A semiconductor plant needs a plasma etching cluster tool for 300 mm silicon wafers. It takes wafers from closed transport pods, etches them one at a time under vacuum, and returns them to the pods, keeping them in filtered air outside the vacuum. Recipes use chlorine, hydrogen bromide and oxygen, and the density and energy of the ions must be set separately.

An overhead hoist or an operator delivers the pods to four places, 505 mm apart and 900 mm above the floor. Each pod holds 25 wafers at 10 mm pitch. Pins, door and latch keys follow SEMI E57 and E62. The plant supplies 208 V three-phase power, compressed air, nitrogen, helium and process gases, with cooling water and rough vacuum from the floor below.

The tool runs day and night in a clean room. Corroded parts are changed regularly, and each chamber must be removable without dismantling its neighbours.

The maker builds vacuum equipment, with its own machining and sheet-metal shops. It makes 50 tools a year. It has no casting or injection moulds for this work, and a small crew assembles each tool with a workshop crane.

| Need | Target or limit |
|---|---|
| Output | at least 100 wafers an hour, with 180 s in the chamber for etching and cleaning |
| Room, width × length × height | 3,900 × 4,900 × 3,900 mm |
| Dry mass | at most 12,000 kg |
| Process gases at each chamber | at least 10 |
| Process pressure | 0.01 mbar at 200 sccm |
| Wafer support | 40 to 55 °C with 1 kW reaching the wafer |
| Vacuum walls, with 1 bar outside | strength at least twice the stress |
| Lifting by hand in chamber service | at most 50 kg, by two people |

**Design reasoning**

**How many chambers, and where they stand**

At 100 wafers an hour and 180 s each, five chambers would be busy all the time (100 × 180 / 3,600 = 5), with nothing left for exchanging wafers. Six give each chamber 216 s a wafer, so 36 s for the exchange. I take six.

The usual layout is a ring round a central robot. My module comes out 856 mm wide and about 1,070 mm deep from its vacuum flange. Even with both load locks sharing one side, a ring needs seven sides of 860 mm. That puts the flanges 893 mm from the centre and makes the tool about 3,980 mm wide, which is over the limit. Two rows of three at 860 mm pitch, along a transfer chamber 1,120 mm wide, come to about 3,460 mm.

Gas and power equipment must not widen that. Twelve gas sticks at 38 mm pitch take 456 mm. Three such boxes between the modules would add nearly 1,370 mm of length, and 400 mm of pallet behind each module would add 800 mm of width. Both break the limits, so these parts go in a cabinet over the chamber. The generators go below.

**Moving a wafer**

The front robot runs on a track with 1,200 mm of travel. A fixed one in the middle would need its wrist 778 mm away to serve an outer pod, so links of at least 389 mm, and only 308 mm lies behind its shoulder. On the track, 220 mm links are enough. Its 430 mm lift serves all 25 slots and the locks' outer slits at 1,350 mm. The vacuum plane is at 1,520 mm, with valve and pump hanging under each chamber. The lock's own lift carries the wafer up the difference. At the bottom of its stroke it also lays the lower of its two wafers on a water-cooled plate.

The vacuum robot has two 550 mm links and two blades, so it can take an etched wafer out and put a fresh one in on the same visit. The farthest wrist position is 1,036 mm from the shoulder, against 1,100 mm of reach. The elbow sweeps 602 mm with its housing, but the room is only 500 mm from centre to wall. I therefore set the shoulder 130 mm off centre, and the elbow passes the far wall with 28 mm to spare.

Both robots use the same drive: four stacked direct motors on concentric shafts, with 1:1 toothed belts in the arms. The stators are canned, so only static O-rings seal the drive and no rotating seal is needed. The blades are ground alumina, 3 mm thick, with a 301 mm pocket.

Ten slit valves separate the spaces. Each gate first lifts 3 mm off its seat, so the seal does not rub, and then sinks 70 mm, which puts its top edge 3 mm below the slit. The gates sit on the side that is vented first, so air presses them shut.

**The etching chamber**

One powered plate under the wafer would tie ion density to ion energy. I use a 3 kW coil above a ceramic window for density and a separate 1.5 kW generator on the chuck for energy. The window is alumina, 560 mm across and 40 mm thick. As a plate supported at 260 mm radius it sees 1.24 × 0.1 × (260/40)² = 5.2 MPa. Allowing four times that round the gas nozzle's socket and jets gives 21 MPa, far below alumina's roughly 300 MPa. The plasma's heat adds stress, which must still be worked out.

The bias current runs in a rigid coaxial line, a 16 mm rod in a 37 mm bore: 60 × ln(37/16) = 50 ohm.

The wafer weighs 128 g, so helium at 15 mbar behind it, about 103 N, would blow it off. An electrode under 0.5 mm of alumina at 2 kV gives an ideal grip of about 68 mbar. The ceramic puck is bonded to a brazed aluminium cooling base with its own chiller circuit. At 4 l/min, 1 kW warms the coolant by 3.6 K.

For even pumping, the pump hangs on the wafer's axis under a poppet valve, and four spokes carry the chuck. The recipe needs 200 × 0.0169 / 0.01 = 340 l/s, and the pump is rated at 1,900 l/s before losses in the passages. With the chamber vented, air holds the shut poppet down with about 6,650 N, while its two drives lift 2,400 N. A small bypass valve therefore roughs the chamber first.

A removable aluminium liner, sprayed with yttria, takes the wear, so the body can stay in place. The lid with its window and the whole source weighs about 160 kg by estimate and must be hoisted. A channel under the overhead cabinet takes the trolley of a separate service hoist, and a length spliced to its end carries it out past the cabinet. Hung 395 mm out, the lid would stress the channel to 1,570 × 395 / 3,500 = 177 MPa, too near mild steel's 235 MPa, so the spliced length runs on past the lid to a two-footed leg on the floor, 900 mm from the splice. With the lid in the middle, the worst place, that leaves 1,570 × 900 / 4 / 3,500 = 101 MPa. Side plates join the two lengths with four M8 screws, which end flush inside, out of the trolley's way. Length and leg belong to the service hoist's kit, and each kit is load tested with 200 kg before delivery. The cabinet outboard of the chamber stops at 1,680 mm, 10 mm below the lid's joint, so the lid can travel out over it.

**Materials and making**

The transfer chamber holds about 0.44 m³ of metal. In 6061 that is 1.2 t. In stainless steel it would be 3.5 t, and the tool would reach about 12.8 t. So the vacuum bodies are aluminium, milled or turned, which needs no moulds. Pockets get corner radii that a cutter can reach, and the bodies' O-ring grooves lie in flat faces.

Frames are sawn steel tube, welded. Cabinets are mostly 2 mm steel sheet, cut, folded with relief at the bend ends, and powder coated. The source cover is the exception: 300 a year justify one milled forming tool, and its ABS walls have 1° of draft. Ceramics are fired and then ground where they fit.

I buy the pumps, generators, matching networks, motors, bearings, linear stages, valve actuators, gas pallets and fan filters.

**Assembly**

1. Weld the stand and bolt on the transfer chamber. Fit the robot drive from below.
2. Add the locks and their slit valves, build up the arm, and close the lid.
3. Build each chamber on the bench and slide it into its welded frame. Hang the pump, then add gas parts, generators, cables and covers.
4. Fit each chamber's slit valve, then dock its module sideways with four M8 screws.
5. Build the front end, push it against the locks, and connect the tool.

**Check against the brief**

- Output: to be tested. Six chambers leave 36 s for each exchange, and the single vacuum robot also has 36 s a wafer. Each lock has 72 s to vent, pump and swap wafers.
- Pods: partly shown, with four places 505 mm apart and 900 mm high, and a lift that covers all 25 slots. Pins, door and keys must still be checked against SEMI E57 and E62.
- Removing one chamber: to be tested. With its four screws, pipes and cables undone, a module comes straight out, but it has only 4 mm to each neighbour and must be guided, by rails still to be designed.
- Room: met, at about 3,460 × 4,420 × 3,470 mm against 3,900 × 4,900 × 3,900 mm.
- Mass: met by estimate, at 10,500 kg against 12,000 kg.
- Gases: met, with twelve sticks a chamber.
- Pressure: to be tested, because the slotted liner and the passages cost pumping speed.
- Support temperature: to be tested. The coolant must cover 20 to 60 °C, from a chiller not yet chosen, and the bond's resistance is not yet measured.
- Vacuum walls: met by hand calculation for air pressure. The worst place I find is the transfer lid's strip through the viewport. Spanning 1,000 mm, it sees about 47 MPa on its net section. Doubled for the hole's edge, that is 94 MPa against a yield of 276 MPa, a factor of 2.9. The viewport's glass sees 1.2 × 0.1 × (138/19)² = 6.3 MPa, against roughly 25 MPa.
- Lifting: not shown yet. The heaviest unit moved by hand is the gas pallet, 42.5 kg, with the manifold welded to it, 5.2 kg: about 48 kg together against 50 kg. The pallet's mass is an estimate that its supplier must confirm. Its cabinet starts 2.6 m up, so the service equipment includes a hand-cranked material lift for 100 kg, which reaches 3 m and carries it down, and a railed platform 1.6 m high for the two people. The rails end at 2.7 m, under the sill of the cabinet's opening, so the pallet passes over them. The lid assembly goes on the hoist.
- Filtered air: to be tested. Two fan filters blow 1,500 m³/h, but the buyer must name the particle limit.
- Day and night: not shown. Each lock makes 50 cycles an hour, about 438,000 a year, and its bellows and valves need proof of life.

Some weak spots stay open:

- Opening any of a module's four interlocked covers and doors breaks the stop loop of the whole tool, so the other five chambers get no wafers meanwhile. Each module needs a guard circuit of its own.
- Changing the gate seal of a chamber's slit valve vents the transfer chamber. I must ask the buyer whether the plant can take that stop.
- If the transfer chamber is vented while a process chamber is pumped, air pushes the gate off with about 2,500 N, the actuator's whole rating. The process chambers must be vented first. With chlorine and a running pump behind the gate, a rule isn't enough, so the controllers must enforce it, with programs that the model doesn't show. The master board lets air into the transfer chamber, by its vent valve or through a lock, only while all six report air pressure, and each module's board starts to pump its chamber only once the transfer chamber reports vacuum again. A missing report counts as a no, and the vent and bypass valves are spring closed. If the programs fail all the same, the chamber's hard-wired vacuum switch stops process gases and generators above 100 mbar, but the pump still takes the rush of air. A hard-wired interlock must be added that keeps air out until all six atmosphere switches agree.
- The long lower wrist sags about 2 mm by estimate. I cut the forearm's cover back to leave 5 mm under it, but over the bearing boss only 2 mm remains, so the sag there must be worked out before release and measured on the first arm. If the gap is too small, a thicker shim under the wrist would widen it, with longer spindles that raise both wrists, as only 2 mm lies between them.

The service hoist with its spliced length and leg, the material lift and the platform stand apart from the tool, so the model leaves them out.

design.py (build123d, millimetres) builds the pieces and their assembly, and ends with product, the parts list, where each made piece names the folder of its shop programs. Its other words: bodies: what moves as one, the first standing still; joins: how the copies of a body hold; joints: a tree, each at 0 in the pose drawn; stops: copies that meet at the end of a range; couples: gears, screws, belts and cables; springs: their two ends; cables: drawn only; order: each copy with the way it comes from, and how far; show: about six seconds of the product at work; yearly: how many are made in a year; spec: the ratings, loads, sizes and flows of such a product; drives: what moves each axis; tools: tool points with their payload; harnesses: wires and cables with their ends, holds and runs, cut to length. Part 1 of 11:

FILE: design.py
"""Six-chamber 300 mm plasma cluster tool: front end with four load ports, two load locks, transfer chamber, six process modules."""

from collections import defaultdict
from functools import cache
from math import acos, atan2, cos, degrees, dist, hypot, radians, sin, tan

from build123d import *


# ---- Sizes: whole tool
SHEET = 2  # all panels; bends have one thickness inside
WAFER_D, WAFER_T, WAFER_POCKET = 300, 0.775, 301  # SEMI M1
WAFER_Z = 1520  # transfer plane in vacuum
LOCK_Z = 1350  # transfer plane at the locks' outer slits
CHAMBER_X, FIRST_ROW, MODULE_PITCH = 1090, 1775, 860
ROWS = [FIRST_ROW + k * MODULE_PITCH for k in range(3)]
SLIT_W, SLIT_H = 336, 50  # slit 300, SEMI E21
SLIT_PASSAGE = (SLIT_W + 12, SLIT_H + 12, 20)  # with room for the cutter's radius in the corners
CORD, GLAND_W, GLAND_DEEP, STRETCH = 5.33, 7, 4, 0.5  # O-rings are squeezed by 25%
SMALL_GLAND_W, SMALL_GLAND_DEEP = 4, 2.3  # for a cord of 3
PRESS = {8: 0.03, 15: 0.03, 18: 0.05, 30: 0.05}  # interference of press fits, by diameter
FIT, FLAT = 0.01, 1  # interference of ground journals; depth of the flats that carry torque
BOND, PAIR_PLAY = 0.05, 0.03  # play of bonded seats, and of those of thin bearing rings
TOOTH_GAP, TOOTH_DEEP, BELT_BACK = 3.05, 2.2, 1.7  # toothed belts 5M, ISO 13050; the gaps are as wide as the teeth, so they have no play
G18, G14, G38 = 9.73, 13.16, 16.66  # pipe threads, ISO 228
PITCH = {3: 0.5, 4: 0.7, 5: 0.8, 6: 1, 8: 1.25, 10: 1.5, 12: 1.75, 16: 2, 24: 3, G18: 0.907, G14: 1.337, G38: 1.337}
FINE = {12: 1, 16: 1.5, 20: 1.5, 24: 1.5, 36: 1.5, 48: 2, 50: 1.5}
CLEAR = {3: 3.4, 4: 4.5, 5: 5.5, 6: 6.6, 8: 9, 10: 11, 12: 13.5, 16: 17.5}
CAP_HEAD = {3: 5.5, 4: 7, 5: 8.5, 6: 10, 8: 13, 10: 16, 12: 18, 16: 24}
BUTTON_HEAD = {4: 7.6, 5: 9.5, 6: 10.5, 8: 14, 10: 17.5}
LATCH_CUTOUT_R, KF_RECESS_DEEP, GAS_BORE = 4, 2.5, 4.4
STOP_HOLE = 22.3  # IEC 60947-5-1 panel hole
LATCH_CUTOUT, PAWL_TIP, PAWL_STROKE = (46, 136), -32, 9
LOUVRE_W, LOUVRE_H, LOUVRE_PITCH = 16, 6, 38
COLLAR_H = 2  # of threads and cable holes in sheet
HINGE_PIN, DOOR_SWING = 7, 100  # from the leaves' seat to the pin; to the hinge's stop

SIDES = (-1, 1)
UP, DOWN, LEFT, RIGHT, FRONT, BACK = (0, 0, 1), (0, 0, -1), (-1, 0, 0), (1, 0, 0), (0, -1, 0), (0, 1, 0)
HERE = Location()
CUT = Mode.SUBTRACT

S235, DC01, AL, AL_SHEET = "mild steel S235", "steel DC01", "aluminium 6061-T6", "aluminium 5052-H32"
SS303, SS316L, ALUMINA = "stainless steel 303", "stainless steel 316L", "ceramic Al2O3"
WHITE, BLUE, DARK, GREY = "#ececec paint", "#4a87b0 paint", "#333333 paint", "#9a9d9d paint"
BLACK, IVORY = "black plastic", "#f1ede0 plastic"


def face(origin, out, up=None):
    """A frame on a face: z points out of it, y up along it."""
    up = Vector(up or (BACK if out[2] else UP))
    return Plane(origin=origin, x_dir=up.cross(Vector(out)), z_dir=out).location


def spots(at, points):
    return [at * Pos(*p) for p in points]


def grid(us, vs):
    return [(u, v) for u in us for v in vs]


def both(size):
    return (-size, size)


def polar(r, angle):
    return (r * cos(radians(angle)), r * sin(radians(angle)))


def circle_of(r, count, start=0):
    return [polar(r, start + 360 * k / count) for k in range(count)]


# ---- Sizes: slit valves. Origin on the slit's axis in the wall that carries the housing; z out of the wall, y up.
VALVE_W, VALVE_H, VALVE_T, VALVE_MID = 470, 216, 100, -41
VALVE_Y = [VALVE_MID + v for v in both(VALVE_H / 2)]
VALVE_BOLTS = grid(both(224), [VALVE_MID + v for v in both(90)])
GATE_ROOM, SEAT_LEVEL, SLIT_SEAL = (404, 90, 8), 28, (424, 186, 20)  # the room's floor is the seat
GATE_WELL, GATE_WELL_DEEP = (400, 48, 8), 106  # the open gate lies in it, and leaves through it for a service
SEAT_PASSAGE, GATE_SEAL = (SLIT_W + 26, SLIT_H, 13), (374, 66, 20)
GATE, GATE_T, GATE_FACE = (392, 84, 10), 20, Pos(0, 0, SEAT_LEVEL) * Rot(180, 0, 0)
GATE_LIFT, GATE_STROKE, STEM_D = 3, 70, 36  # the gate lifts square off its seat before it sinks, so its seal never rubs
CROSSHEAD, CROSSHEAD_T, CROSSHEAD_SINK = (220, 40, 6), 20, 7
GATE_SCREWS = spots(Pos(0, 0, SEAT_LEVEL + GATE_T + CROSSHEAD_T - CROSSHEAD_SINK), grid(both(90), [0]))
GATE_CYLINDER, BONNET, BONNET_T = face((0, VALVE_Y[0], VALVE_T / 2), FRONT), (440, 94, 8), 20
BONNET_SCREWS, SLIT_SENSOR, SIGHT_HOLE = spots(Pos(0, 0, BONNET_T), grid(both(100), both(37))), Pos(-65, -37, BONNET_T), (10, 126)
LOCK_TURN = 180  # the locks' cylinders have their ports on the other side
ROD_THREAD, ROD_TIP = 16, 20
GATE_PORTS = {name: face((45, 0, z), RIGHT) for name, z in (("open", 80), ("shut", 192))}


# ---- Sizes: process module. Origin on the floor under the chamber's axis, x away from the mainframe.
MODULE_HALF, MODULE_FACE = 428, 625
POST, POST_WALL, POST_X = 50, 5, (-90, 250)
FRAME_HALF = MODULE_HALF - SHEET
POST_Y, POST_MID = FRAME_HALF - POST / 2, sum(POST_X) / 2
POST_OUT, POST_IN = POST_X[1] + POST / 2, POST_X[0] - POST / 2
RAIL_X, RAIL_Z = (-358, 611), (80, 160)
RAIL_TUBE = (POST, RAIL_Z[1] - RAIL_Z[0], POST_WALL)
FOOT_X, DRIP_DEEP = (-300, 545), 20
WEB_Z, WEB_Y = (RAIL_Z[1], 2330), FRAME_HALF - 4
YOKE_HALF, YOKE_DROP, YOKE_RAIL = 355, 145, 45
JUNCTION_BOX, WATER_BOX = (258, 368), (180, 285)
HOOD_FACE, HOOD_TOP = 613, 715
COVER_W, COVER_DEEP = 770, MODULE_FACE - HOOD_FACE
LOWER_COVER_Z, UPPER_COVER_Z = (95, 446), (458, 700)
BASE_LATCH_Y, BASE_LATCH_Z = 285, (310, 582)
SHELF_Z = (RAIL_Z[1], 480)  # the source generator lies on the base ties
RACK_W, RACK_H, RACK_HOLES = 440, 177, 465  # 19-inch rack, 4 U
MATCH_Z = (850, 1680)  # the middle cabinet
MATCH_BACK, MATCH_STEP, MATCH_FACE = 335, 495, 635
MATCH_HALF, MATCH_WAIST, MATCH_NOSE, MATCH_HINGE_Y = 412, 300, 205, 336
MATCH_HINGE_Z = (933, 1410)
SIDE_LID_TOP = 1478
CABINET_Z = (2635, 3470)  # the overhead cabinet
CABINET_ROOF, CABINET_SILL, CABINET_SKIRT = 3408, 2690, 2660
BULKHEAD_X, POWER_X, BREAKER_X = -186, -418, -415
END_PANEL_X = (-88, 535)
POWER_Z, BREAKER_Z = (2910, CABINET_Z[1]), (2670, 2908)
GAS_PANEL_Z, GAS_SLIT_Z, GAS_OPENING = (2744, 3350), 2899, 744
POWER_LATCHES, HASP = grid(both(225), [-8]), (390, 80)

# The chamber. Origin on its axis in the transfer plane.
BODY_W, BODY_R, BODY_Z, BODY_BORE = 660, 90, (-320, 170), 560
NOSE_X, NOSE_T, NOSE_HALF, NOSE_H, SLIT_DEEP = -430, 20, 190, 2 * VALVE_Y[1], 230
DECK_Z, WELL_Z, PLENUM_Z, WELL_D = -100, -245, -262, 240  # the chuck stands on four spokes
SPOKE_BORE, SPOKE_BORE_Z = 60, -213
LINER_SEAT, LINER_LIP = 580, 8
BODY_SEAL, CHUCK_SEAL, UNDERPLATE_SEAL, WINDOW_SEAL = 590, 285, 165, 520
LID = (740, 710, 130)  # length, width and corner radius of lid, tray and source cover
LID_TOP, LID_BORE, WINDOW_Z, WINDOW_D, WINDOW_PLAY = 280, 500, (185, 225), 560, 2
NOZZLE_D, NOZZLE_SEAT, NOZZLE_SEAL_Z = 44, 25, WINDOW_Z[1] - 12
NOZZLE_SPIGOT, NOZZLE_HEAD, NOZZLE_BORE, NOZZLE_SOCKET = 22, 59, (8, 72), 25
INSULATOR_TOP, BASE_SPLIT, BASE_TOP, PUCK_TOP = -70, -50, -28, -20
PUCK_D, BASE_D = 296, 344
PIN_PLACES, PIN_D, PIN_STROKE = circle_of(100, 3), 4, 38  # the tips rise 5 over the upper blade's lips
PIN_FOOT, PIN_TIP, LIFTER_FOOT = -150, -22, DECK_Z - 52
LIFTER_SEAT, LIFTER_T = 274, 12  # the lifter lies in the earthed body, under the insulator
CAN_D, CAN_T, CAN_Z, TRAY_T = 640, 4, (310, 455), 10
SOURCE_Z, SOURCE_H = CAN_Z[1] + TRAY_T, 310
CROSS_TOP, COIL_D, COIL_R, COIL_PITCH, COIL_TURNS = 241, 8, 100, 40, 3
COIL_GROOVE = COIL_D + 0.2
GAS_Z, GAS_TUBE, GAS_WALL, GAS_BEND, GAS_STUB, GAS_SLOT = 272, 6.35, 0.9, 25, 10, 12
UNION_THREAD, UNION_PITCH, UNION_BORE, UNION_GRIP = 14.29, 1.411, 4.6, 10  # face seal 1/4
UNION_MALE, UNION_FEMALE, NOZZLE_INLET = 45, 18, 10  # from each weld to the seal; depth of the nozzle's weld socket
ISO250_OD, ISO250_RECESS, ISO250_PCD, RING_WEB = 335, 261, 310, 3.9  # ISO-F250
BOWL_D, BOWL_DEEP, BOWL_FLANGE, BOWL_FLOOR = 580, 154, 20, 30  # the throttle valve's housing
BOWL_BOTTOM = BODY_Z[0] - BOWL_DEEP
POPPET_D, POPPET_T, POPPET_STROKE, POPPET_SEAL = 320, 20, 80, 285
POPPET_RODS, POPPET_NOSE, BYPASS = grid([0], both(215)), 36, (-140, -170)
TURBO_TOP = BOWL_BOTTOM - RING_WEB
BACKING_PORT = face((-173, 0, -286), LEFT)
FORELINE_END = face((0, -560, 65 + RING_WEB), FRONT)  # from the backing port
GAS_OUTLET, GAS_RISER_Y, STICK_Y = (-145, 290), 368, range(-220, 200, 38)

CHAMBER = Pos(0, 0, WAFER_Z)
SADDLE_TOP, SADDLE_T, SADDLE_HOLES = BODY_Z[0] - BOWL_FLANGE, 10, [polar(316, a) for a in (-95, 0, 95)]
SADDLE_SCREWS = [face((*p, SADDLE_TOP - SADDLE_T), DOWN) for p in SADDLE_HOLES]
NOSE = face((NOSE_X, 0, 0), LEFT)
NOSE_SCREWS = spots(face((NOSE_X + NOSE_T, 0, 0), RIGHT), VALVE_BOLTS)
LID_SCREWS = spots(Pos(0, 0, CAN_Z[0]), circle_of(336, 2, 45))
CHUCK_SINK_D, CHUCK_SINK = 15, 13
CHUCK_SCREWS = spots(Pos(0, 0, BASE_TOP - CHUCK_SINK), circle_of(162, 3, 60))
SLING_HOLES, SLING_DEEP = circle_of(396, 2, 135), 30  # M12, for eye bolts
SPOKE_BORES = [face((*polar(BODY_W / 2, a), SPOKE_BORE_Z), (*polar(1, a), 0)) for a in (0, 90)]
COOLANT_R, COOLANT_W, COOLANT_DEEP, COOLANT_ANGLES = (55, 122), 14, 12, (70, 110)
COOLANT_PORTS = [face((*polar(COOLANT_R[0], a), INSULATOR_TOP), DOWN) for a in COOLANT_ANGLES]
HELIUM_PORT, BIAS_STUD = face((0, 0, INSULATOR_TOP), DOWN), face((32, 0, INSULATOR_TOP), DOWN)
BIAS_STRAP_X, BIAS_STRAP_W, BIAS_STRAP_T = (20, 66), 24, 8
BIAS_ROD, BIAS_ROD_D, BIAS_ROD_THREAD, BIAS_ROD_L = face((BIAS_STRAP_X[1], 0, SPOKE_BORE_Z), RIGHT), 16, 8, 410
RETURN_D, RETURN_BORE, RETURN_L, RETURN_THREAD, RETURN_NOSE, RETURN_SEAT = 56, 37, 125, 48, 14, 22  # the earthed tube round the bias rod: 50 ohm
LIFTER_SCREWS = spots(Pos(0, 0, DECK_Z - LIFTER_T / 2), circle_of(128, 2, 135))
ISO250_HOLES = circle_of(ISO250_PCD / 2, 12, 15)
GAUGE_PORT, GAUGE_SEAL = face((-165, BODY_W / 2, -25), BACK), 20
WALL_PORT_Y, WALL_GALLERY_D = 290, 8
WALL_PORTS = [face((x, s * WALL_PORT_Y, 60), (0, s, 0)) for x, s in grid(both(300), SIDES)]
CHUCK_TERMINAL, TERMINAL_SLEEVE, DIELECTRIC_T = face((0, -32, INSULATOR_TOP), DOWN), 8, 0.5
TERMINAL_STAND = 40  # of insulation between the live underplate and the clamp cable's screen
LID_THERMOSTAT, VACUUM_SWITCH = face((50, LID[1] / 2, 235), BACK), face((-140, 180, BOWL_BOTTOM), DOWN)
NOZZLE_UNION, LINE_CLIP = face((NOZZLE_INLET - NOZZLE_D / 2 - UNION_MALE, 0, GAS_Z), LEFT), face((-225, LID[1] / 2, GAS_Z), BACK)
SHIELD_T = 1.5
SHIELD_SCREW = Pos(292, 0, LID_TOP + SHIELD_T)
HOOD_WALL, HOOD_TRIM = 3, 0.1  # the source cover's wall, and the gap under its trimmed edge
SOURCE_SWITCH = Pos(-35, (LID[1] - HOOD_WALL) / 2, SOURCE_Z + HOOD_TRIM)
MATCH_FEET, BIAS_MATCH_SCREWS = grid([0], both(195)), [face((0, y, -SHEET), DOWN) for y in both(160)]
KEEPER = (0, 62)
TOGGLES = spots(face((LID[0] / 2, 0, SOURCE_Z), RIGHT), grid(both(145), [0]))

HOOD_FRONT = face((HOOD_FACE, 0, 0), RIGHT)
LOWER_COVER = face((MODULE_FACE, 0, sum(LOWER_COVER_Z) / 2), RIGHT)
UPPER_COVER = face((MODULE_FACE, 0, sum(UPPER_COVER_Z) / 2), RIGHT)
RACK_EARS = grid(both(RACK_HOLES / 2), [RACK_H / 2])
BIAS_MATCH = Pos(520, 0, MATCH_Z[0] + SHEET)
DOOR_RUN = (MATCH_STEP - MATCH_FACE, MATCH_WAIST - MATCH_NOSE)
MATCH_DOOR = face(((MATCH_FACE + MATCH_STEP) / 2, (MATCH_NOSE + MATCH_WAIST) / 2, 0), (DOOR_RUN[1], -DOOR_RUN[0], 0))
MATCH_LATCH = MATCH_DOOR * Pos(-32, 1265)
MATCH_STOP = face((MATCH_STEP, 375, 1612), RIGHT)
MATCH_SCREW_X, MATCH_SCREW_IN = 420, 18
MATCH_COVER_SCREWS = [face((MATCH_SCREW_X, -MATCH_HALF, z), FRONT) for z in (MATCH_Z[0] + MATCH_SCREW_IN, MATCH_Z[1] - MATCH_SCREW_IN)]
SIDE_LID = face((383, MATCH_HALF + SHEET, (MATCH_Z[0] + SIDE_LID_TOP) / 2), BACK)
SIDE_LID_SCREWS = spots(SIDE_LID, grid([0], both(265)))
GAS_PANEL = face((MODULE_FACE, 0, sum(GAS_PANEL_Z) / 2), RIGHT)
GAS_PANEL_SCREWS = spots(GAS_PANEL, grid(both(392), both(280)))
POWER_BOX = face((POWER_X, 0, sum(POWER_Z) / 2), LEFT)
POWER_DOOR = POWER_BOX * Pos(0, 0, COVER_DEEP)
POWER_DOOR_HOLES = grid(both(330), both(250))
GAS_SWITCH, POWER_SWITCH = GAS_PANEL * Pos(392, -220, -SHEET), POWER_DOOR * Pos(-330, 0, -SHEET)
BREAKER_BOX = face((BREAKER_X, 0, sum(BREAKER_Z) / 2), LEFT)
OVERHEAD_STOP = Pos(BREAKER_X + 30, 360, BREAKER_Z[0])
MANIFOLD = Pos(GAS_OUTLET[0], 0, CABINET_Z[0] + SHEET)
MANIFOLD_W, MANIFOLD_Y, STICK_AXIS, GAS_INLET = 40, (-260, GAS_OUTLET[1] + 17), 15, 385
MANIFOLD_UNION = MANIFOLD * face((0, GAS_OUTLET[1], -GAS_STUB - UNION_MALE), DOWN)
PALLET = MANIFOLD * Pos(MANIFOLD_W / 2, 0)
PALLET_SCREWS = [face((*foot, -SHEET), DOWN) for foot in grid((100, 380), (-252, 230))]
MANIFOLD_SCREWS = [face((GAS_OUTLET[0] + s * 12, s * 245, CABINET_Z[0]), DOWN) for s in SIDES]
PURGE_PORTS, GALLERY_D = [face((0, y, STICK_AXIS), out) for y, out in zip(MANIFOLD_Y, (FRONT, BACK))], 7.7
PURGE_TUBE, PURGE_LEAD, PURGE_TEES = 9.53, 33, [(55, STICK_Y[0] - 12), (36, 248)]
COVER_LOUVRES = (100, spots(HERE, grid((-180, 0, 180), range(-120, 120, LOUVRE_PITCH))))  # their length and their seats
MATCH_LOUVRES = (80, spots(face((MATCH_FACE, 0, 1465), RIGHT), grid(both(80), (-LOUVRE_PITCH, 0, LOUVRE_PITCH))))
DOOR_LOUVRES = (90, spots(MATCH_DOOR, grid([5], range(945, 1140, LOUVRE_PITCH))))
GAS_LOUVRES = (100, spots(HERE, grid((-190, 0, 190), range(87, 240, LOUVRE_PITCH))))

# Electrics and water
DEVICE_RAIL, DEVICE_RAIL_L = face((BULKHEAD_X, 0, sum(POWER_Z) / 2), LEFT), 360
CONTACTOR, SUPPLY = (45, 85, 97, 51, 68), (63, 125, 113, 110, 100)  # width, height, depth, height of the front, depth of the shoulders
CARRIER_AT, SUPPLY_AT, CONTACTOR_AT = spots(DEVICE_RAIL, [(u, 0, 2) for u in (-90, 45, 115)])
BOARD, BOARD_T, BOARD_Z = (170, 100), 1.6, 16
BOARD_AT = CARRIER_AT * Pos(0, 0, BOARD_Z)
BOARD_PLUGS = {f"J{k + 8}": 18 * k for k in range(-4, 5)}  # along the lower edge
BOARD_TOP_PLUGS = {"J1": 66, "J2": 44, "J3": -30, "J13": -54, "J14": -8, "J15": 12, "J16": -72}
MODULE_INPUTS = {"J4": ("overhead stop", "CABINET_1 SAFE_1 CABINET_2 SAFE_2"), "J5": ("cabinet stop", "SOURCE_1 CABINET_1 SOURCE_2 CABINET_2"), "J6": ("door", "+24V_LOGIC DOOR_1 GND DOOR_2"),
                 "J13": ("power door", "DOOR_1 POWER_1 DOOR_2 POWER_2"), "J14": ("gas panel", "POWER_1 PANEL_1 POWER_2 PANEL_2"), "J15": ("source cover", "PANEL_1 SOURCE_1 PANEL_2 SOURCE_2")}
PERMIT_NETS = ["COVERS_SHUT", "COIL_PLUS", "COIL_PLUS", "GND"]  # J16: out to the process switches and back, and on to the gas valves
BUS_LOADS = {"J7": ("gas pallet", 2.5, 3), "J8": ("source match", 1.5, 2), "J9": ("bias match", 1.2, 2),
             "J10": ("gauge", 0.5, 1), "J11": ("throttle", 1.7, 3), "J12": ("pump", 0.2, 1)}  # unit, its amperes and its fuse's
DOOR_SENSOR = MATCH_DOOR * Pos(0, MATCH_Z[1] - 20, -SHEET - 1)
LINK_PLUG = (-200, 372.5, 1050)
FEED_HOLE, MAINS_HOLE, CONTROL_HOLE, PALLET_HOLE = (-350, -320), (-225, -350), (-225, 335), (-60, 345)
MAINS_GLAND, CONDUIT_D, CLIP_STAND = face((*MAINS_HOLE, BREAKER_Z[0]), DOWN), 27, 5
CONDUIT_CLIPS = [face((POST_X[0], POST / 2 - POST_Y, 2548), BACK, (-4, 0, 1))] + [face((15, SHEET - WEB_Y, z), BACK) for z in range(2160, 700, -460)]  # the first lies over the lifted source cover
WATER_BLOCK, WATER_AT = (140, 40, 100), Pos(POST_IN - WATER_BOX[0] / 2, POST_Y - POST / 2 - 20, RAIL_Z[1] - 30)
HOSE_BORE, PORT_DEEP = 5.5, 12  # a hose's fitting screws into a port of this depth
GALLERY_X = (-48, -16, 16, 48)  # from and to the chuck's chiller; plant water in and out
WATER_PORTS = [face((x, -WATER_BLOCK[1] / 2, z), FRONT) for x, z in grid(GALLERY_X, [80]) + grid(GALLERY_X[2:], [48])]
FLOW_SWITCHES = spots(Pos(0, 0, WATER_BLOCK[2]), grid(GALLERY_X[1::2], [0]))  # over the returns from the chuck and from the coil

# Sockets and hose ports of the bought units, each in its unit's frame: size and seat
M12, M12_POWER, M23, COAX, AIR, WATER = (12, 10), (16, 10), (23, 16), (29, 22), (10, 12), (18, 20)  # across and long; COAX is a 7-16 jack
M8, SHV, FORELINE = (8, 10), (10, 14), (20, 25)
GENERATOR_SOCKETS = {name: (size, face((u, 40, -440), DOWN)) for name, size, u in
                     (("mains", M23, -185), ("rf", COAX, -100), ("bus out", M12, 60), ("bus in", M12, 100), ("water out", WATER, 150), ("water in", WATER, 190))}
BIAS_OUTLET = face((-80, 0, WAFER_Z + SPOKE_BORE_Z - BIAS_MATCH.position.Z), LEFT)
BIAS_MATCH_SOCKETS = {"rf in": (COAX, face((-40, 0, 0), DOWN)), "bus": (M12, face((-80, 140, 130), LEFT)), "clamp": (SHV, BIAS_OUTLET * Pos(-150, 20))}
SOURCE_MATCH_SOCKETS = {"rf in": (COAX, face((140, -180, 40), FRONT)), "bus": (M12, face((70, 180, 40), BACK)), "water in": (WATER, face((125, 180, 40), BACK)), "water out": (WATER, face((160, 180, 40), BACK))}
PUMP_SOCKETS = {"mains": (M12_POWER, face((-70, -90, -420), DOWN)), "bus": (M12, face((-70, 184, -260), BACK)), "bus out": (M12, face((-35, 184, -380), BACK)),
                "water in": (WATER, face((20, 184, -380), BACK)), "water out": (WATER, face((80, 184, -260), BACK))}
POPPET_SOCKETS = {"bus": (M12, face((0, 28, -130), BACK)), "bus out": (M12, face((28, 0, -130), RIGHT))}
GAUGE_SOCKETS = {"bus": (M12, face((0, -22, 50), FRONT))}
PALLET_OUTLETS = {"bus": M12, "open": AIR, "shut": AIR, "pins": AIR, "helium": AIR, "backing": AIR, "slit switches": M8, "pin switches": M8, "permit": M8}
PALLET_INLETS = {f"{name} in": face((60 + 35 * k, 233, 90), UP) for k, name in enumerate(("air", "helium", "nitrogen"))}
PALLET_SOCKETS = {name: (size, face((40 + 16 * k, 250, 70), BACK)) for k, (name, size) in enumerate(PALLET_OUTLETS.items())} | {name: (AIR, seat) for name, seat in PALLET_INLETS.items()}
LIFTER_SOCKETS = {"air": (AIR, face((-84, 0, LIFTER_FOOT + 6), RIGHT)), "switches": (M8, face((-94, 15, LIFTER_FOOT + 26), (2, 1, 0)))}
BACKING_SOCKETS = {"air": (AIR, face((-26, 115, FORELINE_END.position.Z), LEFT)), "bypass": (FORELINE, face((19, -120, FORELINE_END.position.Z), RIGHT))}
BYPASS_SOCKETS = {"foreline": (FORELINE, face((0, 0, -130), DOWN)), "bus": (M12, face((0, -26, -110), FRONT))}
ISLAND_SOCKETS = {f"{name} {k + 1}": (AIR, face((-60, 34 * k - 7, 45 + v), LEFT)) for k in range(4) for name, v in zip(GATE_PORTS, both(14))}
ISLAND_SOCKETS.update({f"switches {k + 1}": (M8, face((-60, 34 * k + 10, 45), LEFT)) for k in range(4)})
ISLAND_SOCKETS.update({"air in": (AIR, face((-27, 140, 110), LEFT)), "bus": (M12, face((0, -175, 45), FRONT))})
SOCKETS = {"Source generator": GENERATOR_SOCKETS, "Bias generator": GENERATOR_SOCKETS, "Bias match": BIAS_MATCH_SOCKETS, "Source match": SOURCE_MATCH_SOCKETS,
           "Turbopump": PUMP_SOCKETS, "Poppet drive": POPPET_SOCKETS, "Pressure gauge": GAUGE_SOCKETS, "Gas pallet": PALLET_SOCKETS,
           "Pin lifter": LIFTER_SOCKETS, "Backing valve": BACKING_SOCKETS, "Bypass valve": BYPASS_SOCKETS, "Valve island": ISLAND_SOCKETS,
           "Slit cylinder": {"switches": (M8, face((44, 0, 136), RIGHT)), "sensor": (M8, face((-45, -30, 120), LEFT))}, "Chuck feedthrough": {"clamp": (SHV, Pos(0, 0, TERMINAL_STAND))},
           "Flow switch": {"contact": (M8, Pos(0, 0, 45))}, "Vacuum switch": {"contact": (M8, Pos(0, 0, 50))}, "Lid thermostat": {"contact": (M8, face((0, 10, 7), BACK))}}


# ---- Sizes: both robots. Origin on the shoulder's axis, on top of the drive.
DRIVE_D, DRIVE_H, DRIVE_SEAL, DRIVE_FLANGE_D, DRIVE_FLANGE_Z = 190, 330, 200, 250, (-227, -211)
MOTOR_D, ROTOR_BORE, ROTOR_H, MOTOR_Z = 150, 96, 25, (-75, -140, -205, -270)
SHAFT_D, SHAFT_BORE, SHAFT_SEAT, PAIR_H = (90, 50, 30, 15), (59, 37, 21, 0), (65, 42, 24), 28  # four shafts, one within the other
SHAFT_BODY = (95, 54, 33, 18)  # under the bearings' shoulders
SHOULDER_BEARING, ELBOW_BEARING, WRIST_BEARING = (90, 160, 30), (50, 80, 13), (30, 55, 10)
PULLEY_TEETH, PULLEY_D, PULLEY_H, PULLEY_FLANGE, BELT_W = 40, 62.52, 12, (66, 0.8), 10
UPPER_Z, UPPER_W, UPPER_BELTS = (2, 10, 54, 71), 104, (14, 27, 40)  # underside, floor, rim and cover; the pulleys' levels
FORE_Z, FORE_W, FORE_BELTS = (73, 81, 116, 129), 92, (89, 102)
WRIST_Z, WRIST_T = (131, 141), 8
ELBOW_NUT, ELBOW_THREAD_L, SHIM_T, SHIM_D = (62, 6), 7, 2, {30: 42, 50: 62, 90: 110}  # shims: DIN 988
BLADE_T, BLADE_W, BLADE_ROOT, BLADE_LAP = 3, 120, 240, 40
BLADE_SEAT = WRIST_T - BLADE_T + 0.8  # the wafer lies level with the wrist plate's top
BLADE_Z = WRIST_Z[0] + WRIST_T
FRONT_LINK, FRONT_HAND, VACUUM_LINK, VACUUM_HAND = 220, 350, 550, 700
ROLLER_D, ROLLER_Y = 32, {FRONT_LINK: 16.2, VACUUM_LINK: 11.9}  # the tension rollers, with belts of their nominal length
ROCKER_PIVOT, ROCKER_TAIL = (-32, 22), (-13, 2)  # from the link's middle, and from the pivot
TAIL_BEARING, TAIL_Z, TAIL_SHOULDER = (12, 28, 8), -292, 16  # under the lowest rotor
SHOULDER_SCREWS = spots(Pos(0, 0, UPPER_Z[1]), circle_of(39, 3))
DRIVE_BOLTS = circle_of(116, 3, 30)
CAP_T, CAP_PLUGS, CAP_BRACKET = 10, (-55, 32), 165
DRIVE_CAP_SCREWS = spots(face((0, 0, -DRIVE_H - CAP_T), DOWN), circle_of(87, 3))
BLADE_SCREWS, BLADE_HEAD = grid([BLADE_LAP / 2 - BLADE_ROOT], both(20)), (6, 1.3)
STATOR_LEAD, CAP_TERMINALS = face((68, 0, -19), DOWN), face((0, 20, 7 - DRIVE_H), BACK)
SOCKETS["Drive cap"] = {name: (size, face((CAP_PLUGS[0], CAP_PLUGS[1] + y, -DRIVE_H - CAP_T), DOWN)) for name, size, y in (("motors", M23, -8), ("encoders", M12, 22))}


# ---- Sizes: mainframe, in the tool's frame
TRANSFER_HALF, TRANSFER_Y, TRANSFER_Z, TRANSFER_WALL = CHAMBER_X + NOSE_X - VALVE_T, (1420, 3900), (1170, 1640), 60
TRANSFER_L, TRANSFER_LID_T = TRANSFER_Y[1] - TRANSFER_Y[0], 70
TRANSFER_FLOOR = 90  # keeps the robot level under 1 bar
STAND_TUBE, STAND_WALL, STAND_FOOT = 100, 8, 90
STAND_X, STAND_Y = TRANSFER_HALF - STAND_TUBE / 2, (TRANSFER_Y[0] + STAND_TUBE / 2, TRANSFER_Y[1] - STAND_TUBE / 2)
SOLE_T = 20
BRIDGE, BRIDGE_AT = (540, 350, 25), face((STAND_TUBE / 2 - STAND_X, 1230, 325), LEFT)  # carries the cables toward the front end
BRIDGE_TIES, BRIDGE_LEVELS, TIE_SLOT, TIE_SPAN = (1380, 1190, 1000), {"robot": 200, "signals": 340, "fans": 450}, (12, 5, 2.5), 20
VACUUM_SHOULDER = (-130, 2600)  # off centre, so that the elbow clears the wall
VACUUM_PARK = (370, ROWS[0])
VIEWPORTS, VIEWPORT_D, VIEWPORT_T, VIEWPORT_Z, VIEWPORT_SEAL = [(0, 0)], 300, 19, 45, 260
CUSHION_T, CUSHION_BORE, CLAMP_RING, CLAMP_RING_T, RELIEF_VALVE = 1, 276, (350, 260), 8, Pos(300, 0, TRANSFER_LID_T)
CLAMP_RING_SCREWS = spots(Pos(0, 0, TRANSFER_LID_T + CLAMP_RING_T), circle_of(163, 6))
LID_POCKETS, LID_WEB = {(900, 190, 30): (330, 620), (640, 260, 30): (1010,)}, 35  # sizes, and places each side of the middle
LOCK_X, LOCK_Y, LOCK_HALF = 260, 940, 500
LOCK_ROOM, LOCK_LID_T, LOCK_BODY_Z, LOCK_FLOOR = (410, 340, 60), 25, (1260, 1620), 1300
LOCK_SPAN = (LOCK_Y - LOCK_ROOM[1] / 2 - VALVE_T, TRANSFER_Y[0] - VALVE_T)
LOCK_SEAL = (LOCK_ROOM[0] + 24, LOCK_ROOM[1] + 24, 72)
LOCK_STROKE, SEAT_PITCH, ROD_X, ROD_D = (-25, 190), 20, 180, 16
SEAT_Z = LOCK_Z - 5
TIE_BAR_Z, BELLOWS_L = 975, 255

TRANSFER = Pos(0, sum(TRANSFER_Y) / 2, TRANSFER_Z[0])
TRANSFER_LID = Pos(0, sum(TRANSFER_Y) / 2, TRANSFER_Z[1])
TRANSFER_SEAL = (2 * TRANSFER_HALF - 90, TRANSFER_L - 90, 75)
TRANSFER_LID_SCREWS = grid(both(TRANSFER_HALF - 20), both(TRANSFER_L / 2 - 80))
HOIST_RINGS = grid(both(TRANSFER_HALF - 50), both(TRANSFER_L / 2 - 190))
VACUUM_DRIVE = Pos(*VACUUM_SHOULDER, WAFER_Z - BLADE_Z)
SIDE_SLITS = [face((s * TRANSFER_HALF, y, WAFER_Z), (s, 0, 0)) for s in SIDES for y in ROWS]
INNER_SLITS = [face((s * LOCK_X, TRANSFER_Y[0], WAFER_Z), FRONT) for s in SIDES]
OUTER_SLITS = [face((s * LOCK_X, LOCK_SPAN[0] + VALVE_T, LOCK_Z), FRONT) for s in SIDES]
LOCK_SCREWS = [s for slit in INNER_SLITS for s in spots(slit * Pos(0, 0, VALVE_T + NOSE_T), VALVE_BOLTS)]
LOCK_BODY = Pos(0, LOCK_Y, LOCK_BODY_Z[0])
LOCK_LID_SCREWS = [(-205, -180), (205, 180)]
COOLER_D, COOLER_T, COOLER_SPLIT = 256, 22, 14  # the lower shelf sinks under the plate's top, and leaves its wafer there
COOLER_OPENING, COOLER_OPENING_Y, COOLER_SEAL = 70, -52, 80
COOLER_SCREWS = spots(Pos(0, 0, LOCK_FLOOR + COOLER_SPLIT), grid([0], both(118)))
COOLER_PORTS = [face((*polar(COOLANT_R[0], -a), 0), DOWN) for a in COOLANT_ANGLES]
GUIDE_THREAD, GUIDE_SEAL, ROD_FLANGE, ROD_FLANGE_T = 24, 28, 40, 10
LOCK_SLIDE_SCREWS = spots(face((0, 40, LOCK_BODY_Z[0] - 12), DOWN), grid(both(45), [0]))
LOCK_PUMP_PORT, TRANSFER_PUMP_PORT = Pos(-120, -125) * Rot(0, 0, -90), (250, 3300)
PORT_BOLTS = circle_of(31, 6)  # KF40 port
TIE_BAR_W, TIE_BAR_T, TIE_BAR_END, TIE_BAR_R = 40, 25, 25, 6
TIE_BAR_SCREWS = spots(face((0, -TIE_BAR_W / 2, TIE_BAR_Z - 12), FRONT), grid(both(18), [0]))
STAND_SCREWS = [face((s * 300, y, TRANSFER_Z[0] - STAND_WALL), DOWN) for s, y in zip(SIDES, STAND_Y)]
ISOLATOR, FEED_D = Pos(-150, STAND_Y[1], TRANSFER_Z[0] - STAND_TUBE), 11.3  # it hangs under the rear tie, at the service aisle
ISOLATOR_SCREWS = [face((x, 0, -3), DOWN) for x in both(62)]
FEED_CLIPS = [face((20 - STAND_X, y, TRANSFER_Z[0] - STAND_TUBE), DOWN) for y in (3400, 2850)]
ISLAND = Pos(-TRANSFER_HALF + 140, 1720, TRANSFER_Z[1] + TRANSFER_LID_T)
ISLAND_FEET = grid([0], both(190))
CONTROL = (860, 600, 280)  # the cabinet under the transfer chamber
CONTROL_BOX = face((15 - TRANSFER_HALF, 1980, TRANSFER_Z[0] - STAND_TUBE - CONTROL[1] / 2), LEFT)
CONTROL_COVER = CONTROL_BOX * Pos(0, 0, -CONTROL[2]) * Rot(0, 180, 0)
CONTROL_SCREWS = [CONTROL_BOX * face((s * CONTROL[0] / 2, 0, 14 - CONTROL[2]), (s, 0, 0)) for s in SIDES]

# The control box's inside
CONTROL_PLATE_EDGE, CONTROL_PLATE_FOLD, CONTROL_PLATE_T, CONTROL_COVER_FOLD = 30, 25, 3, 26
CONTROL_PLATE = CONTROL_COVER * Pos(0, 0, CONTROL_PLATE_FOLD + SHEET - CONTROL[2])
CONTROL_RAIL_L, POWER_ROW, DRIVE_ROW = 510, 160, -70
CONTROL_RAILS = [CONTROL_PLATE * Pos(145, POWER_ROW), CONTROL_PLATE * Pos(-145, DRIVE_ROW) * Rot(0, 0, 180)]
BREAKERS, DRIVE_SUPPLY, SERVO_DRIVE = (144, 90, 70, 45, 44), (110, 125, 150, 110, 135), (140, 160, 190, 150, 180)
MASTER_BOARD = (310, 100)
MASTER_INPUTS = {"J10": ("deck stop", "STOP_1 SAFE_1 STOP_2 SAFE_2"), "J11": ("door stop", "+24V_LOGIC STOP_1 +24V_LOGIC STOP_2"), "J12": ("curtain", "COIL_PLUS CURTAIN_1 GND CURTAIN_2"),
                 "J13": ("main door", "+24V_LOGIC SAFE_3 GND SAFE_4"), "J14": ("upper door", "+24V_LOGIC SAFE_5 GND SAFE_6")}
MASTER_LOADS = {"J15": ("sender", 0.2, 1), "J16": ("tower", 0.3, 1), "J17": ("aligner", 1.2, 2), "J18": ("ports", 1.2, 2), "J19": ("service 1", 0.3, 1), "J20": ("service 2", 0.3, 1),
                "J21": ("island", 0.6, 1), "J22": ("roughing 1", 0.5, 1), "J23": ("roughing 2", 0.5, 1), "J24": ("roughing 3", 0.5, 1), "J25": ("drive", 1.8, 3)}  # unit, its amperes and its fuse's
MASTER_PLUGS = {ref: 18 * k - 135 for k, ref in enumerate([*MASTER_INPUTS, *MASTER_LOADS])}
MODULE_LINKS = {n: f"J{n + 2}" for n in range(1, 7)}
MASTER_TOP_PLUGS = {"J1": 136, "J2": 114, **{ref: 23 * n - 150 for n, ref in MODULE_LINKS.items()}}
FEED_GLAND, *CONTROL_HOLES = [CONTROL_BOX * face((0, 0, -deep), out) * Pos(along, 0, CONTROL[abs(out[1])] / 2) for out, places in (
    (FRONT, grid((-390, -270, -35, 247), [45])), (BACK, [(-240, 115)]), (RIGHT, grid([260], (115, 190))), (LEFT, [(240, 170)])) for along, deep in places]  # floor, roof, front end, rear end
GLAND_HOLE, GROMMET_HOLE, GROMMETS = 20.5, 32.5, CONTROL_HOLES[:3]
SOCKETS["Main isolator"] = {"line": (M23, face((0, 0, -170), DOWN)), "load": (M23, face((0, -45, -40), FRONT))}
SOCKETS["Lock slide"] = {"motor": (M23, face((0, 73, -420), BACK))}
SOCKETS["Roughing valve"] = {"bus": (M12, face((0, 53, -90), DOWN)), "vent": (AIR, face((0, 0, -211), DOWN))}


# ---- Sizes: front end, in the tool's frame; y = 0 is the face of the ports
FRONT_HALF, FRONT_DEEP, FRONT_TOP, APRON_Y = 1120, 670, 2545, -460
PLINTH_Z, PLINTH_Y = (25, 105), -400
FRONT_FOOT_Y, REAR_FOOT_X = -335, 880
TUBE = (80, 40, 5)
SKIN_X, SKIN_Y, ROOF_Z = FRONT_HALF - SHEET, FRONT_DEEP - SHEET, FRONT_TOP - SHEET
JAMB_Y, GUARD_T, GUARD_Z, MULLION_Y = 92, 50, (826, 1800), -10
GUARD_X = FRONT_HALF - GUARD_T
GUARD_WINDOW_Y, GUARD_WINDOW_Z, WINDOW_R = (-311, -85), (920, 1695), 60
CURTAIN = (-440, 1285)  # its beams pass in front of an undocked pod
UPRIGHT_X, UPRIGHT_Y = SKIN_X - TUBE[0] / 2, (JAMB_Y + TUBE[1] / 2, SKIN_Y - TUBE[1] / 2)
SIDE_Y = (JAMB_Y + 4, FRONT_DEEP)
KICK_Z, MAIN_DOOR_Z, UPPER_DOOR_Z, HEADER_Z = (PLINTH_Z[1], 398), (404, 1687), (1693, 2049), (2054, FRONT_TOP)
DOOR_SCREW_Y = (152, 585)
DOOR_WINDOW_Y, DOOR_WINDOW_Z = (223, 476), (1136, 1627)
FASCIA_Y, FASCIA_Z, DECK_SKIRT = -14, 1394, 710
LEDGE_Z, FILTER = 2060, (1000, 500, 250)
TOWER = (FRONT_HALF - GUARD_T / 2, -88, 2212)

# Load port, SEMI E15.1, E57, E62, E63. Origin on the docked wafers' axis at the pins' feet.
PORT_PITCH, PORT_Z, PORT_FACE, PORT_T, PORT_TOP = 505, 900, 166, 12, 1386
PORT_X = [(k - 1.5) * PORT_PITCH for k in range(4)]
COUPLING_PINS = [(-115, 80), (115, 80), (0, -120)]
PORT_DOOR, PORT_DOOR_Z, PORT_DOOR_T, KEY_X = (365, 307), 166.5, 30, 129
DOOR_PINS = [(70, 105), (-70, -105)]
DOCK_STROKE, PULL_STROKE, DROP_STROKE = 70, 45, 360
STAGE_HALF, STAGE_Y, STAGE_Z = 128, -276, (-73, -37)
DOCK_SLIDE_Z, DOCK_PLATE_T = -58, 12
OPENER_Z, ARM_T = -235, 12
POD_DOOR_T = 22

# Front robot's track and lift
TRACK_Y, TRACK_TOP, TRACK_TRAVEL, LIFT_TRAVEL = 360, 175, 1200, 430
TRACK_HOME = Pos(TRACK_TRAVEL / 2, 0)  # the robot stands at its home switch; its sizes below count from there
FRONT_DRIVE = Pos(0, TRACK_Y, PORT_Z + 30 - BLADE_Z)
FRONT_PARK = (PORT_X[1], 600)
MAST_Y, MAST_TOP, RAIL_FACE, LIFT_RAIL_X = (532, 602), 790, 560, 80
BLOCK_L, BLOCK_H, BLOCK_Z = 92.2, 30, 258
BALL_SCREW, LIFT_MOTOR, MAST_EAR_Z, NUT_Z = (150, 567), (240, 567), (215, 243), 315
SHELF_TOP = FRONT_DRIVE.position.Z + DRIVE_FLANGE_Z[0]
ALIGNER = Pos(900, 500, 1000)  # behind the way of the wafers that leave the fourth port


def on_left(y, z, out=0):
    return face((-FRONT_HALF - out, y, z), LEFT)


def side_panel_at(heights):
    return on_left(sum(SIDE_Y) / 2, sum(heights) / 2)


HEADER_SCREW_OFF = 8
HEADER_SCREWS = [on_left(UPRIGHT_Y[1] - HEADER_SCREW_OFF, sum(HEADER_Z) / 2 + z) for z in both(158)]
UPPER_DOOR_SCREWS = [on_left(*p) for p in grid(DOOR_SCREW_Y, (1740, 2002))]
MAIN_DOOR_SCREWS = [on_left(*p) for p in grid(DOOR_SCREW_Y, (450, 1055, 1637))]
KICK_SCREWS = [on_left(DOOR_SCREW_Y[0] + 6, z, SHEET) for z in (149, 341)]
KICK_HATCH = on_left(358, 245, SHEET)
DOOR_STOP, DOOR_LOCK = on_left(DOOR_SCREW_Y[1], 1516), on_left(DOOR_SCREW_Y[1], 1590)
GUARD_SCREW_Z, MULLION_SCREW_Z = (900, 2400), (1845, 2335)
GUARD_FOOT, GUARD_FOOT_T, GUARD_FOOT_Y = (GUARD_T - 2 * SHEET, 80, 3), 10, -372
GUARD_FEET = {s: Pos(s * (FRONT_HALF - GUARD_T / 2), GUARD_FOOT_Y, GUARD_Z[0]) for s in SIDES}
DECK = Pos(0, APRON_Y / 2, GUARD_Z[0])
DECK_SCREWS = [Pos(x, (APRON_Y + JAMB_Y) / 2, GUARD_Z[0]) for x in both(FRONT_HALF - GUARD_T / 2)]
DECK_STOP = face((992, APRON_Y, 772), FRONT)
APRON_PANEL_X = [(k - 1.5) * GUARD_X / 2 for k in range(4)]
APRON_SCREWS = [face((x + u, APRON_Y + 14, PLINTH_Z[1]), DOWN) for x in APRON_PANEL_X for u in both(200)]
FASCIA = face((0, FASCIA_Y, (FASCIA_Z + ROOF_Z) / 2), FRONT)
FASCIA_SCREWS = [Pos(x, 2, FRONT_TOP) for x in both(700)]
FASCIA_SOCKETS = [face((x, FASCIA_Y, 1466), FRONT) for x in (412, 955)]
ROOF = Pos(0, (MULLION_Y + SKIN_Y) / 2, FRONT_TOP)
FRONT_FLOOR_T, MAST_FOOT_T, LIFT_PLATE_T, LIFT_SHELF_T = 6, 20, 20, 20
FLOOR = Pos(0, (JAMB_Y + SKIN_Y) / 2, PLINTH_Z[1] + FRONT_FLOOR_T)
TRACK = Pos(0, 440, FLOOR.position.Z)
TRACK_SCREWS = [TRACK * Pos(x, y, 20) for x, y in grid((-750, -250, 250, 750), both(140))]
MAST = Pos(0, RAIL_FACE, TRACK_TOP)
MAST_SCREWS = [Pos(x, sum(MAST_Y) / 2, TRACK_TOP + MAST_FOOT_T) for x in (-135, 315)]
LIFT_RAILS = [face((x, RAIL_FACE, BLOCK_Z), FRONT) for x in both(LIFT_RAIL_X)]
RAIL_HOLES = grid([0], range(21, 520, 60))
RAIL_SCREWS = [(*hole, 9) for hole in RAIL_HOLES]
BLOCK_SCREWS = [(s * 16, BLOCK_L / 2 + s * 25, BLOCK_H + LIFT_PLATE_T) for s in SIDES]
LIFT_PLATE = Pos(0, RAIL_FACE - BLOCK_H, BLOCK_Z)
NUT_SCREWS = [Pos(BALL_SCREW[0] + x, BALL_SCREW[1], NUT_Z + 10) for x in both(19)]
MOTOR_SCREWS = spots(Pos(*LIFT_MOTOR, MAST_EAR_Z[1] + 7.5), circle_of(35, 2, 45))
MOTOR_PLATE, MOTOR_PLATE_T, MOTOR_SLOT_X, MOTOR_SHIFT = (114, 66, 5), 10, 42.5, (-8, 3)  # in to get the belt over the flanges, out to tension it
MOTOR_PLATE_SCREWS = spots(Pos(*LIFT_MOTOR, MAST_EAR_Z[1]), [(x + sum(MOTOR_SHIFT) / 2, 0) for x in both(MOTOR_SLOT_X)])
MOTOR_SEAT_X = LIFT_MOTOR[0] - MOTOR_PLATE[0] / 2 + MOTOR_SHIFT[0] - 1
BELT_ROOM, BELT_ROOM_X, BELT_ROOM_WALL = (162, 60, 10), (BALL_SCREW[0] + LIFT_MOTOR[0]) / 2, 6  # open toward the table, and shut in front by the guard
BELT_ROOM_AT = face((BELT_ROOM_X, MAST_Y[1] - BELT_ROOM_WALL, MAST_EAR_Z[0] - BELT_ROOM[1] / 2), FRONT)
BELT_GUARD, BELT_GUARD_AT = (190, 64, 4), face((BELT_ROOM_X, MAST_Y[0] - SHEET, (TRACK_TOP + MAST_EAR_Z[1]) / 2), FRONT)
BELT_GUARD_SCREWS = spots(BELT_GUARD_AT, grid(both(85), [20]))
SHELF_SCREWS = [Pos(x, RAIL_FACE - BLOCK_H - LIFT_PLATE_T / 2, SHELF_TOP) for x in both(80)]

PORT_FRONT = face((0, PORT_FACE, 0), FRONT)
PORT_SCREWS = spots(PORT_FRONT, [(0, PLINTH_Z[1] + 20 - PORT_Z), (0, PORT_TOP - 12 - PORT_Z)])
STAGE_SCREWS = [face((x, PORT_FACE + PORT_T, sum(STAGE_Z) / 2), BACK) for x in both(95)]
DOCK_SLIDE_SCREWS = [Pos(0, y, DOCK_SLIDE_Z + 8) for y in (-172, 102)]
DOCK_SINK, ARM_HEAD_W = 7, 20
DOCK_PLATE_SCREWS = [Pos(0, y, -DOCK_SINK) for y in both(40)]
POD_CLAMP, CLAMP_SPIGOT, CLAMP_HEAD, CLAMP_LEDGE = Pos(0, 88), 22, (20, 8, 3), 6
CLAMP_SCREW = Pos(-24, 0, -DOCK_SINK)
OPENER_SCREWS = [face((78, PORT_FACE - 10, z), FRONT) for z in (-715, -115)]
ARM_FOOT_SCREWS = [face((-ARM_T / 2, y, OPENER_Z), LEFT) for y in (55, 95)]
ARM_HEAD_SCREWS = [face((0, PORT_FACE + PORT_DOOR_T + ARM_HEAD_W, z), BACK) for z in (40, 105)]
DOOR_FACE = PORT_FRONT * Pos(0, PORT_DOOR_Z)
POD_SWITCH, POD_SWITCH_THREAD = face((-100, 55, -DOCK_PLATE_T), DOWN), 12

MAPPER, MAPPER_SCREW = face((0, PORT_FACE + PORT_DOOR_T, PORT_DOOR_Z + PORT_DOOR[1] / 2), BACK), Pos(-8, -20, 6)
FILLER_X = (PORT_X[-1] + PORT_PITCH / 2 - 2, GUARD_X - 1)

# The front end's sensors, sockets and cable ways
INTERLOCK_Z, CATCH_Z = (1250, 1870), (1420, 1930)
JAMB_TIE, DOOR_TIE_Z, TIE_HOLE = (-7, 1000), 1380, 6.5  # the stop button's cable twists along the hinges between these ties
GUARD_CABLES = [(GUARD_X + 20, y) for y in (CURTAIN[0], APRON_Y + JAMB_Y - CURTAIN[0])]  # to the light curtain and the tower
CHAIN_X, CHAIN_Y, CHAIN_Z, CHAIN_W, CHAIN_BUNDLE = 135, 192, (20, 220), 44, 23  # from the track's middle
CHAIN_H, CHAIN_WALL, CHAIN_LEG, CHAIN_LINK = 36, 1.5, 633, 40
DOCK_PORTS, DOCK_HOSES, MAST_TIE = (0, -120), {"dock": -16, "undock": 0, "clamp": 16}, (-125, 345)
OPENER_WINDOW = (140, -265)  # the opener covers it, and has a socket in it
EARTH_STUD, EARTH_COLLAR = face((-700, FRONT_DEEP, 900), BACK), 4
SOCKETS.update({
    "Track table": {"motor": (M23, face((310, 70, TRACK_TOP - TRACK.position.Z), UP))},
    "Lift motor": {"motor": (M23, face((0, 0, 136), UP))},
    "Aligner": {"bus": (M12, face((150, -65, 40), FRONT)), "vacuum": (AIR, face((115, 65, 40), BACK))},
    "Fan filter": {"mains": (M12_POWER, face((0, 180, FILTER[2]), UP))},
    "Dock slide": {**{name: (AIR, face((DOCK_PORTS[0] + x, DOCK_PORTS[1], DOCK_SLIDE_Z), DOWN)) for name, x in DOCK_HOSES.items()},
                   "switches": (M8, face((DOCK_PORTS[0], DOCK_PORTS[1] - 15, DOCK_SLIDE_Z), DOWN))},
    "Dock slide table": {"clamp": (AIR, face((32, 0, -24), RIGHT)), "pod": (M8, face((-32, -25, -24), LEFT))},
    "Sensor bar": {"signals": (M8, face((228, PORT_FACE + PORT_T + 8, 342), DOWN))},
    "Slot mapper": {"signal": (M8, face((13, -35, 8), FRONT))},
    "Pod clamp": {"air": (AIR, face((32, 0, -24), RIGHT))},
    "Opener cylinder": {**{name: (AIR, face((x, PORT_FACE - 50, -215), FRONT)) for name, x in (("dock", 113), ("undock", 133), ("clamp", 153))},
                        **{f"{name} {way}": (size, face((x, PORT_FACE - 50, z), FRONT)) for name, size, z in (("bus", M12, -270), ("air", AIR, -310)) for way, x in (("in", 118), ("out", 148))},
                        "switches": (M8, face((133, PORT_FACE - 50, -240), FRONT)), "bar": (M8, face((OPENER_WINDOW[0], PORT_FACE, OPENER_WINDOW[1]), BACK))},
    "Opener table": {name: (size, face((12, 40, OPENER_Z + z), FRONT)) for name, size, z in (("left", AIR, -16), ("right", AIR, -2), ("mapper", M8, 13))},
    "Key actuator": {"air": (AIR, face((0, -19, 19), FRONT))}})


# ---- Features

PIECES = {}


def made(material, finish, **more):
    """Lists make_<piece> as a piece that the shop makes."""
    def listed(make):
        folder = make.__name__.removeprefix("make_")
        PIECES[folder.replace("_", " ").capitalize()] = {"folder": folder, "material": material, "finish": finish, **more}
        return cache(make)
    return listed


def bought(name, material, finish, grams, **more):
    """Lists make_<piece> as a part that is bought."""
    def listed(make):
        PIECES[make.__name__.removeprefix("make_").replace("_", " ").capitalize()] = {"bought": name, "material": material, "finish": finish, "grams": grams, **more}
        return cache(make)
    return listed


def threads(seats, d, depth, start=0, male=False, pitch=None):
    """Threads from start to start + depth under each seat."""
    return [{"male": male, "d": d, "pitch": pitch or PITCH[d], "from": tuple((s * Pos(0, 0, -start)).position), "to": tuple((s * Pos(0, 0, -start - depth)).position)} for s in seats]


def block(xs, ys, zs, mode=Mode.ADD):
    with Locations(tuple(sum(span) / 2 for span in (xs, ys, zs))):
        Box(*(abs(b - a) for a, b in (xs, ys, zs)), mode=mode)


def disc(d, z0, z1, at=((0, 0),), mode=Mode.ADD):
    """A cylinder from z0 to z1 at each point or frame."""
    with Locations(*at), Locations((0, 0, (z0 + z1) / 2)):
        Cylinder(d / 2, abs(z1 - z0), mode=mode)


def slab(w, h, r, z0, z1, at=((0, 0),), mode=Mode.ADD):
    """A rectangle with corners of radius r, from z0 to z1 at each point or frame."""
    with BuildSketch(Plane.XY.offset(z0)) as outline:
        if 2 * r == h:
            SlotOverall(w, h)
        elif r:
            RectangleRounded(w, h, r)
        else:
            Rectangle(w, h)
    solid = extrude(outline.sketch, z1 - z0, dir=UP, mode=Mode.PRIVATE)
    with Locations(*at):
        add(solid, mode=mode)
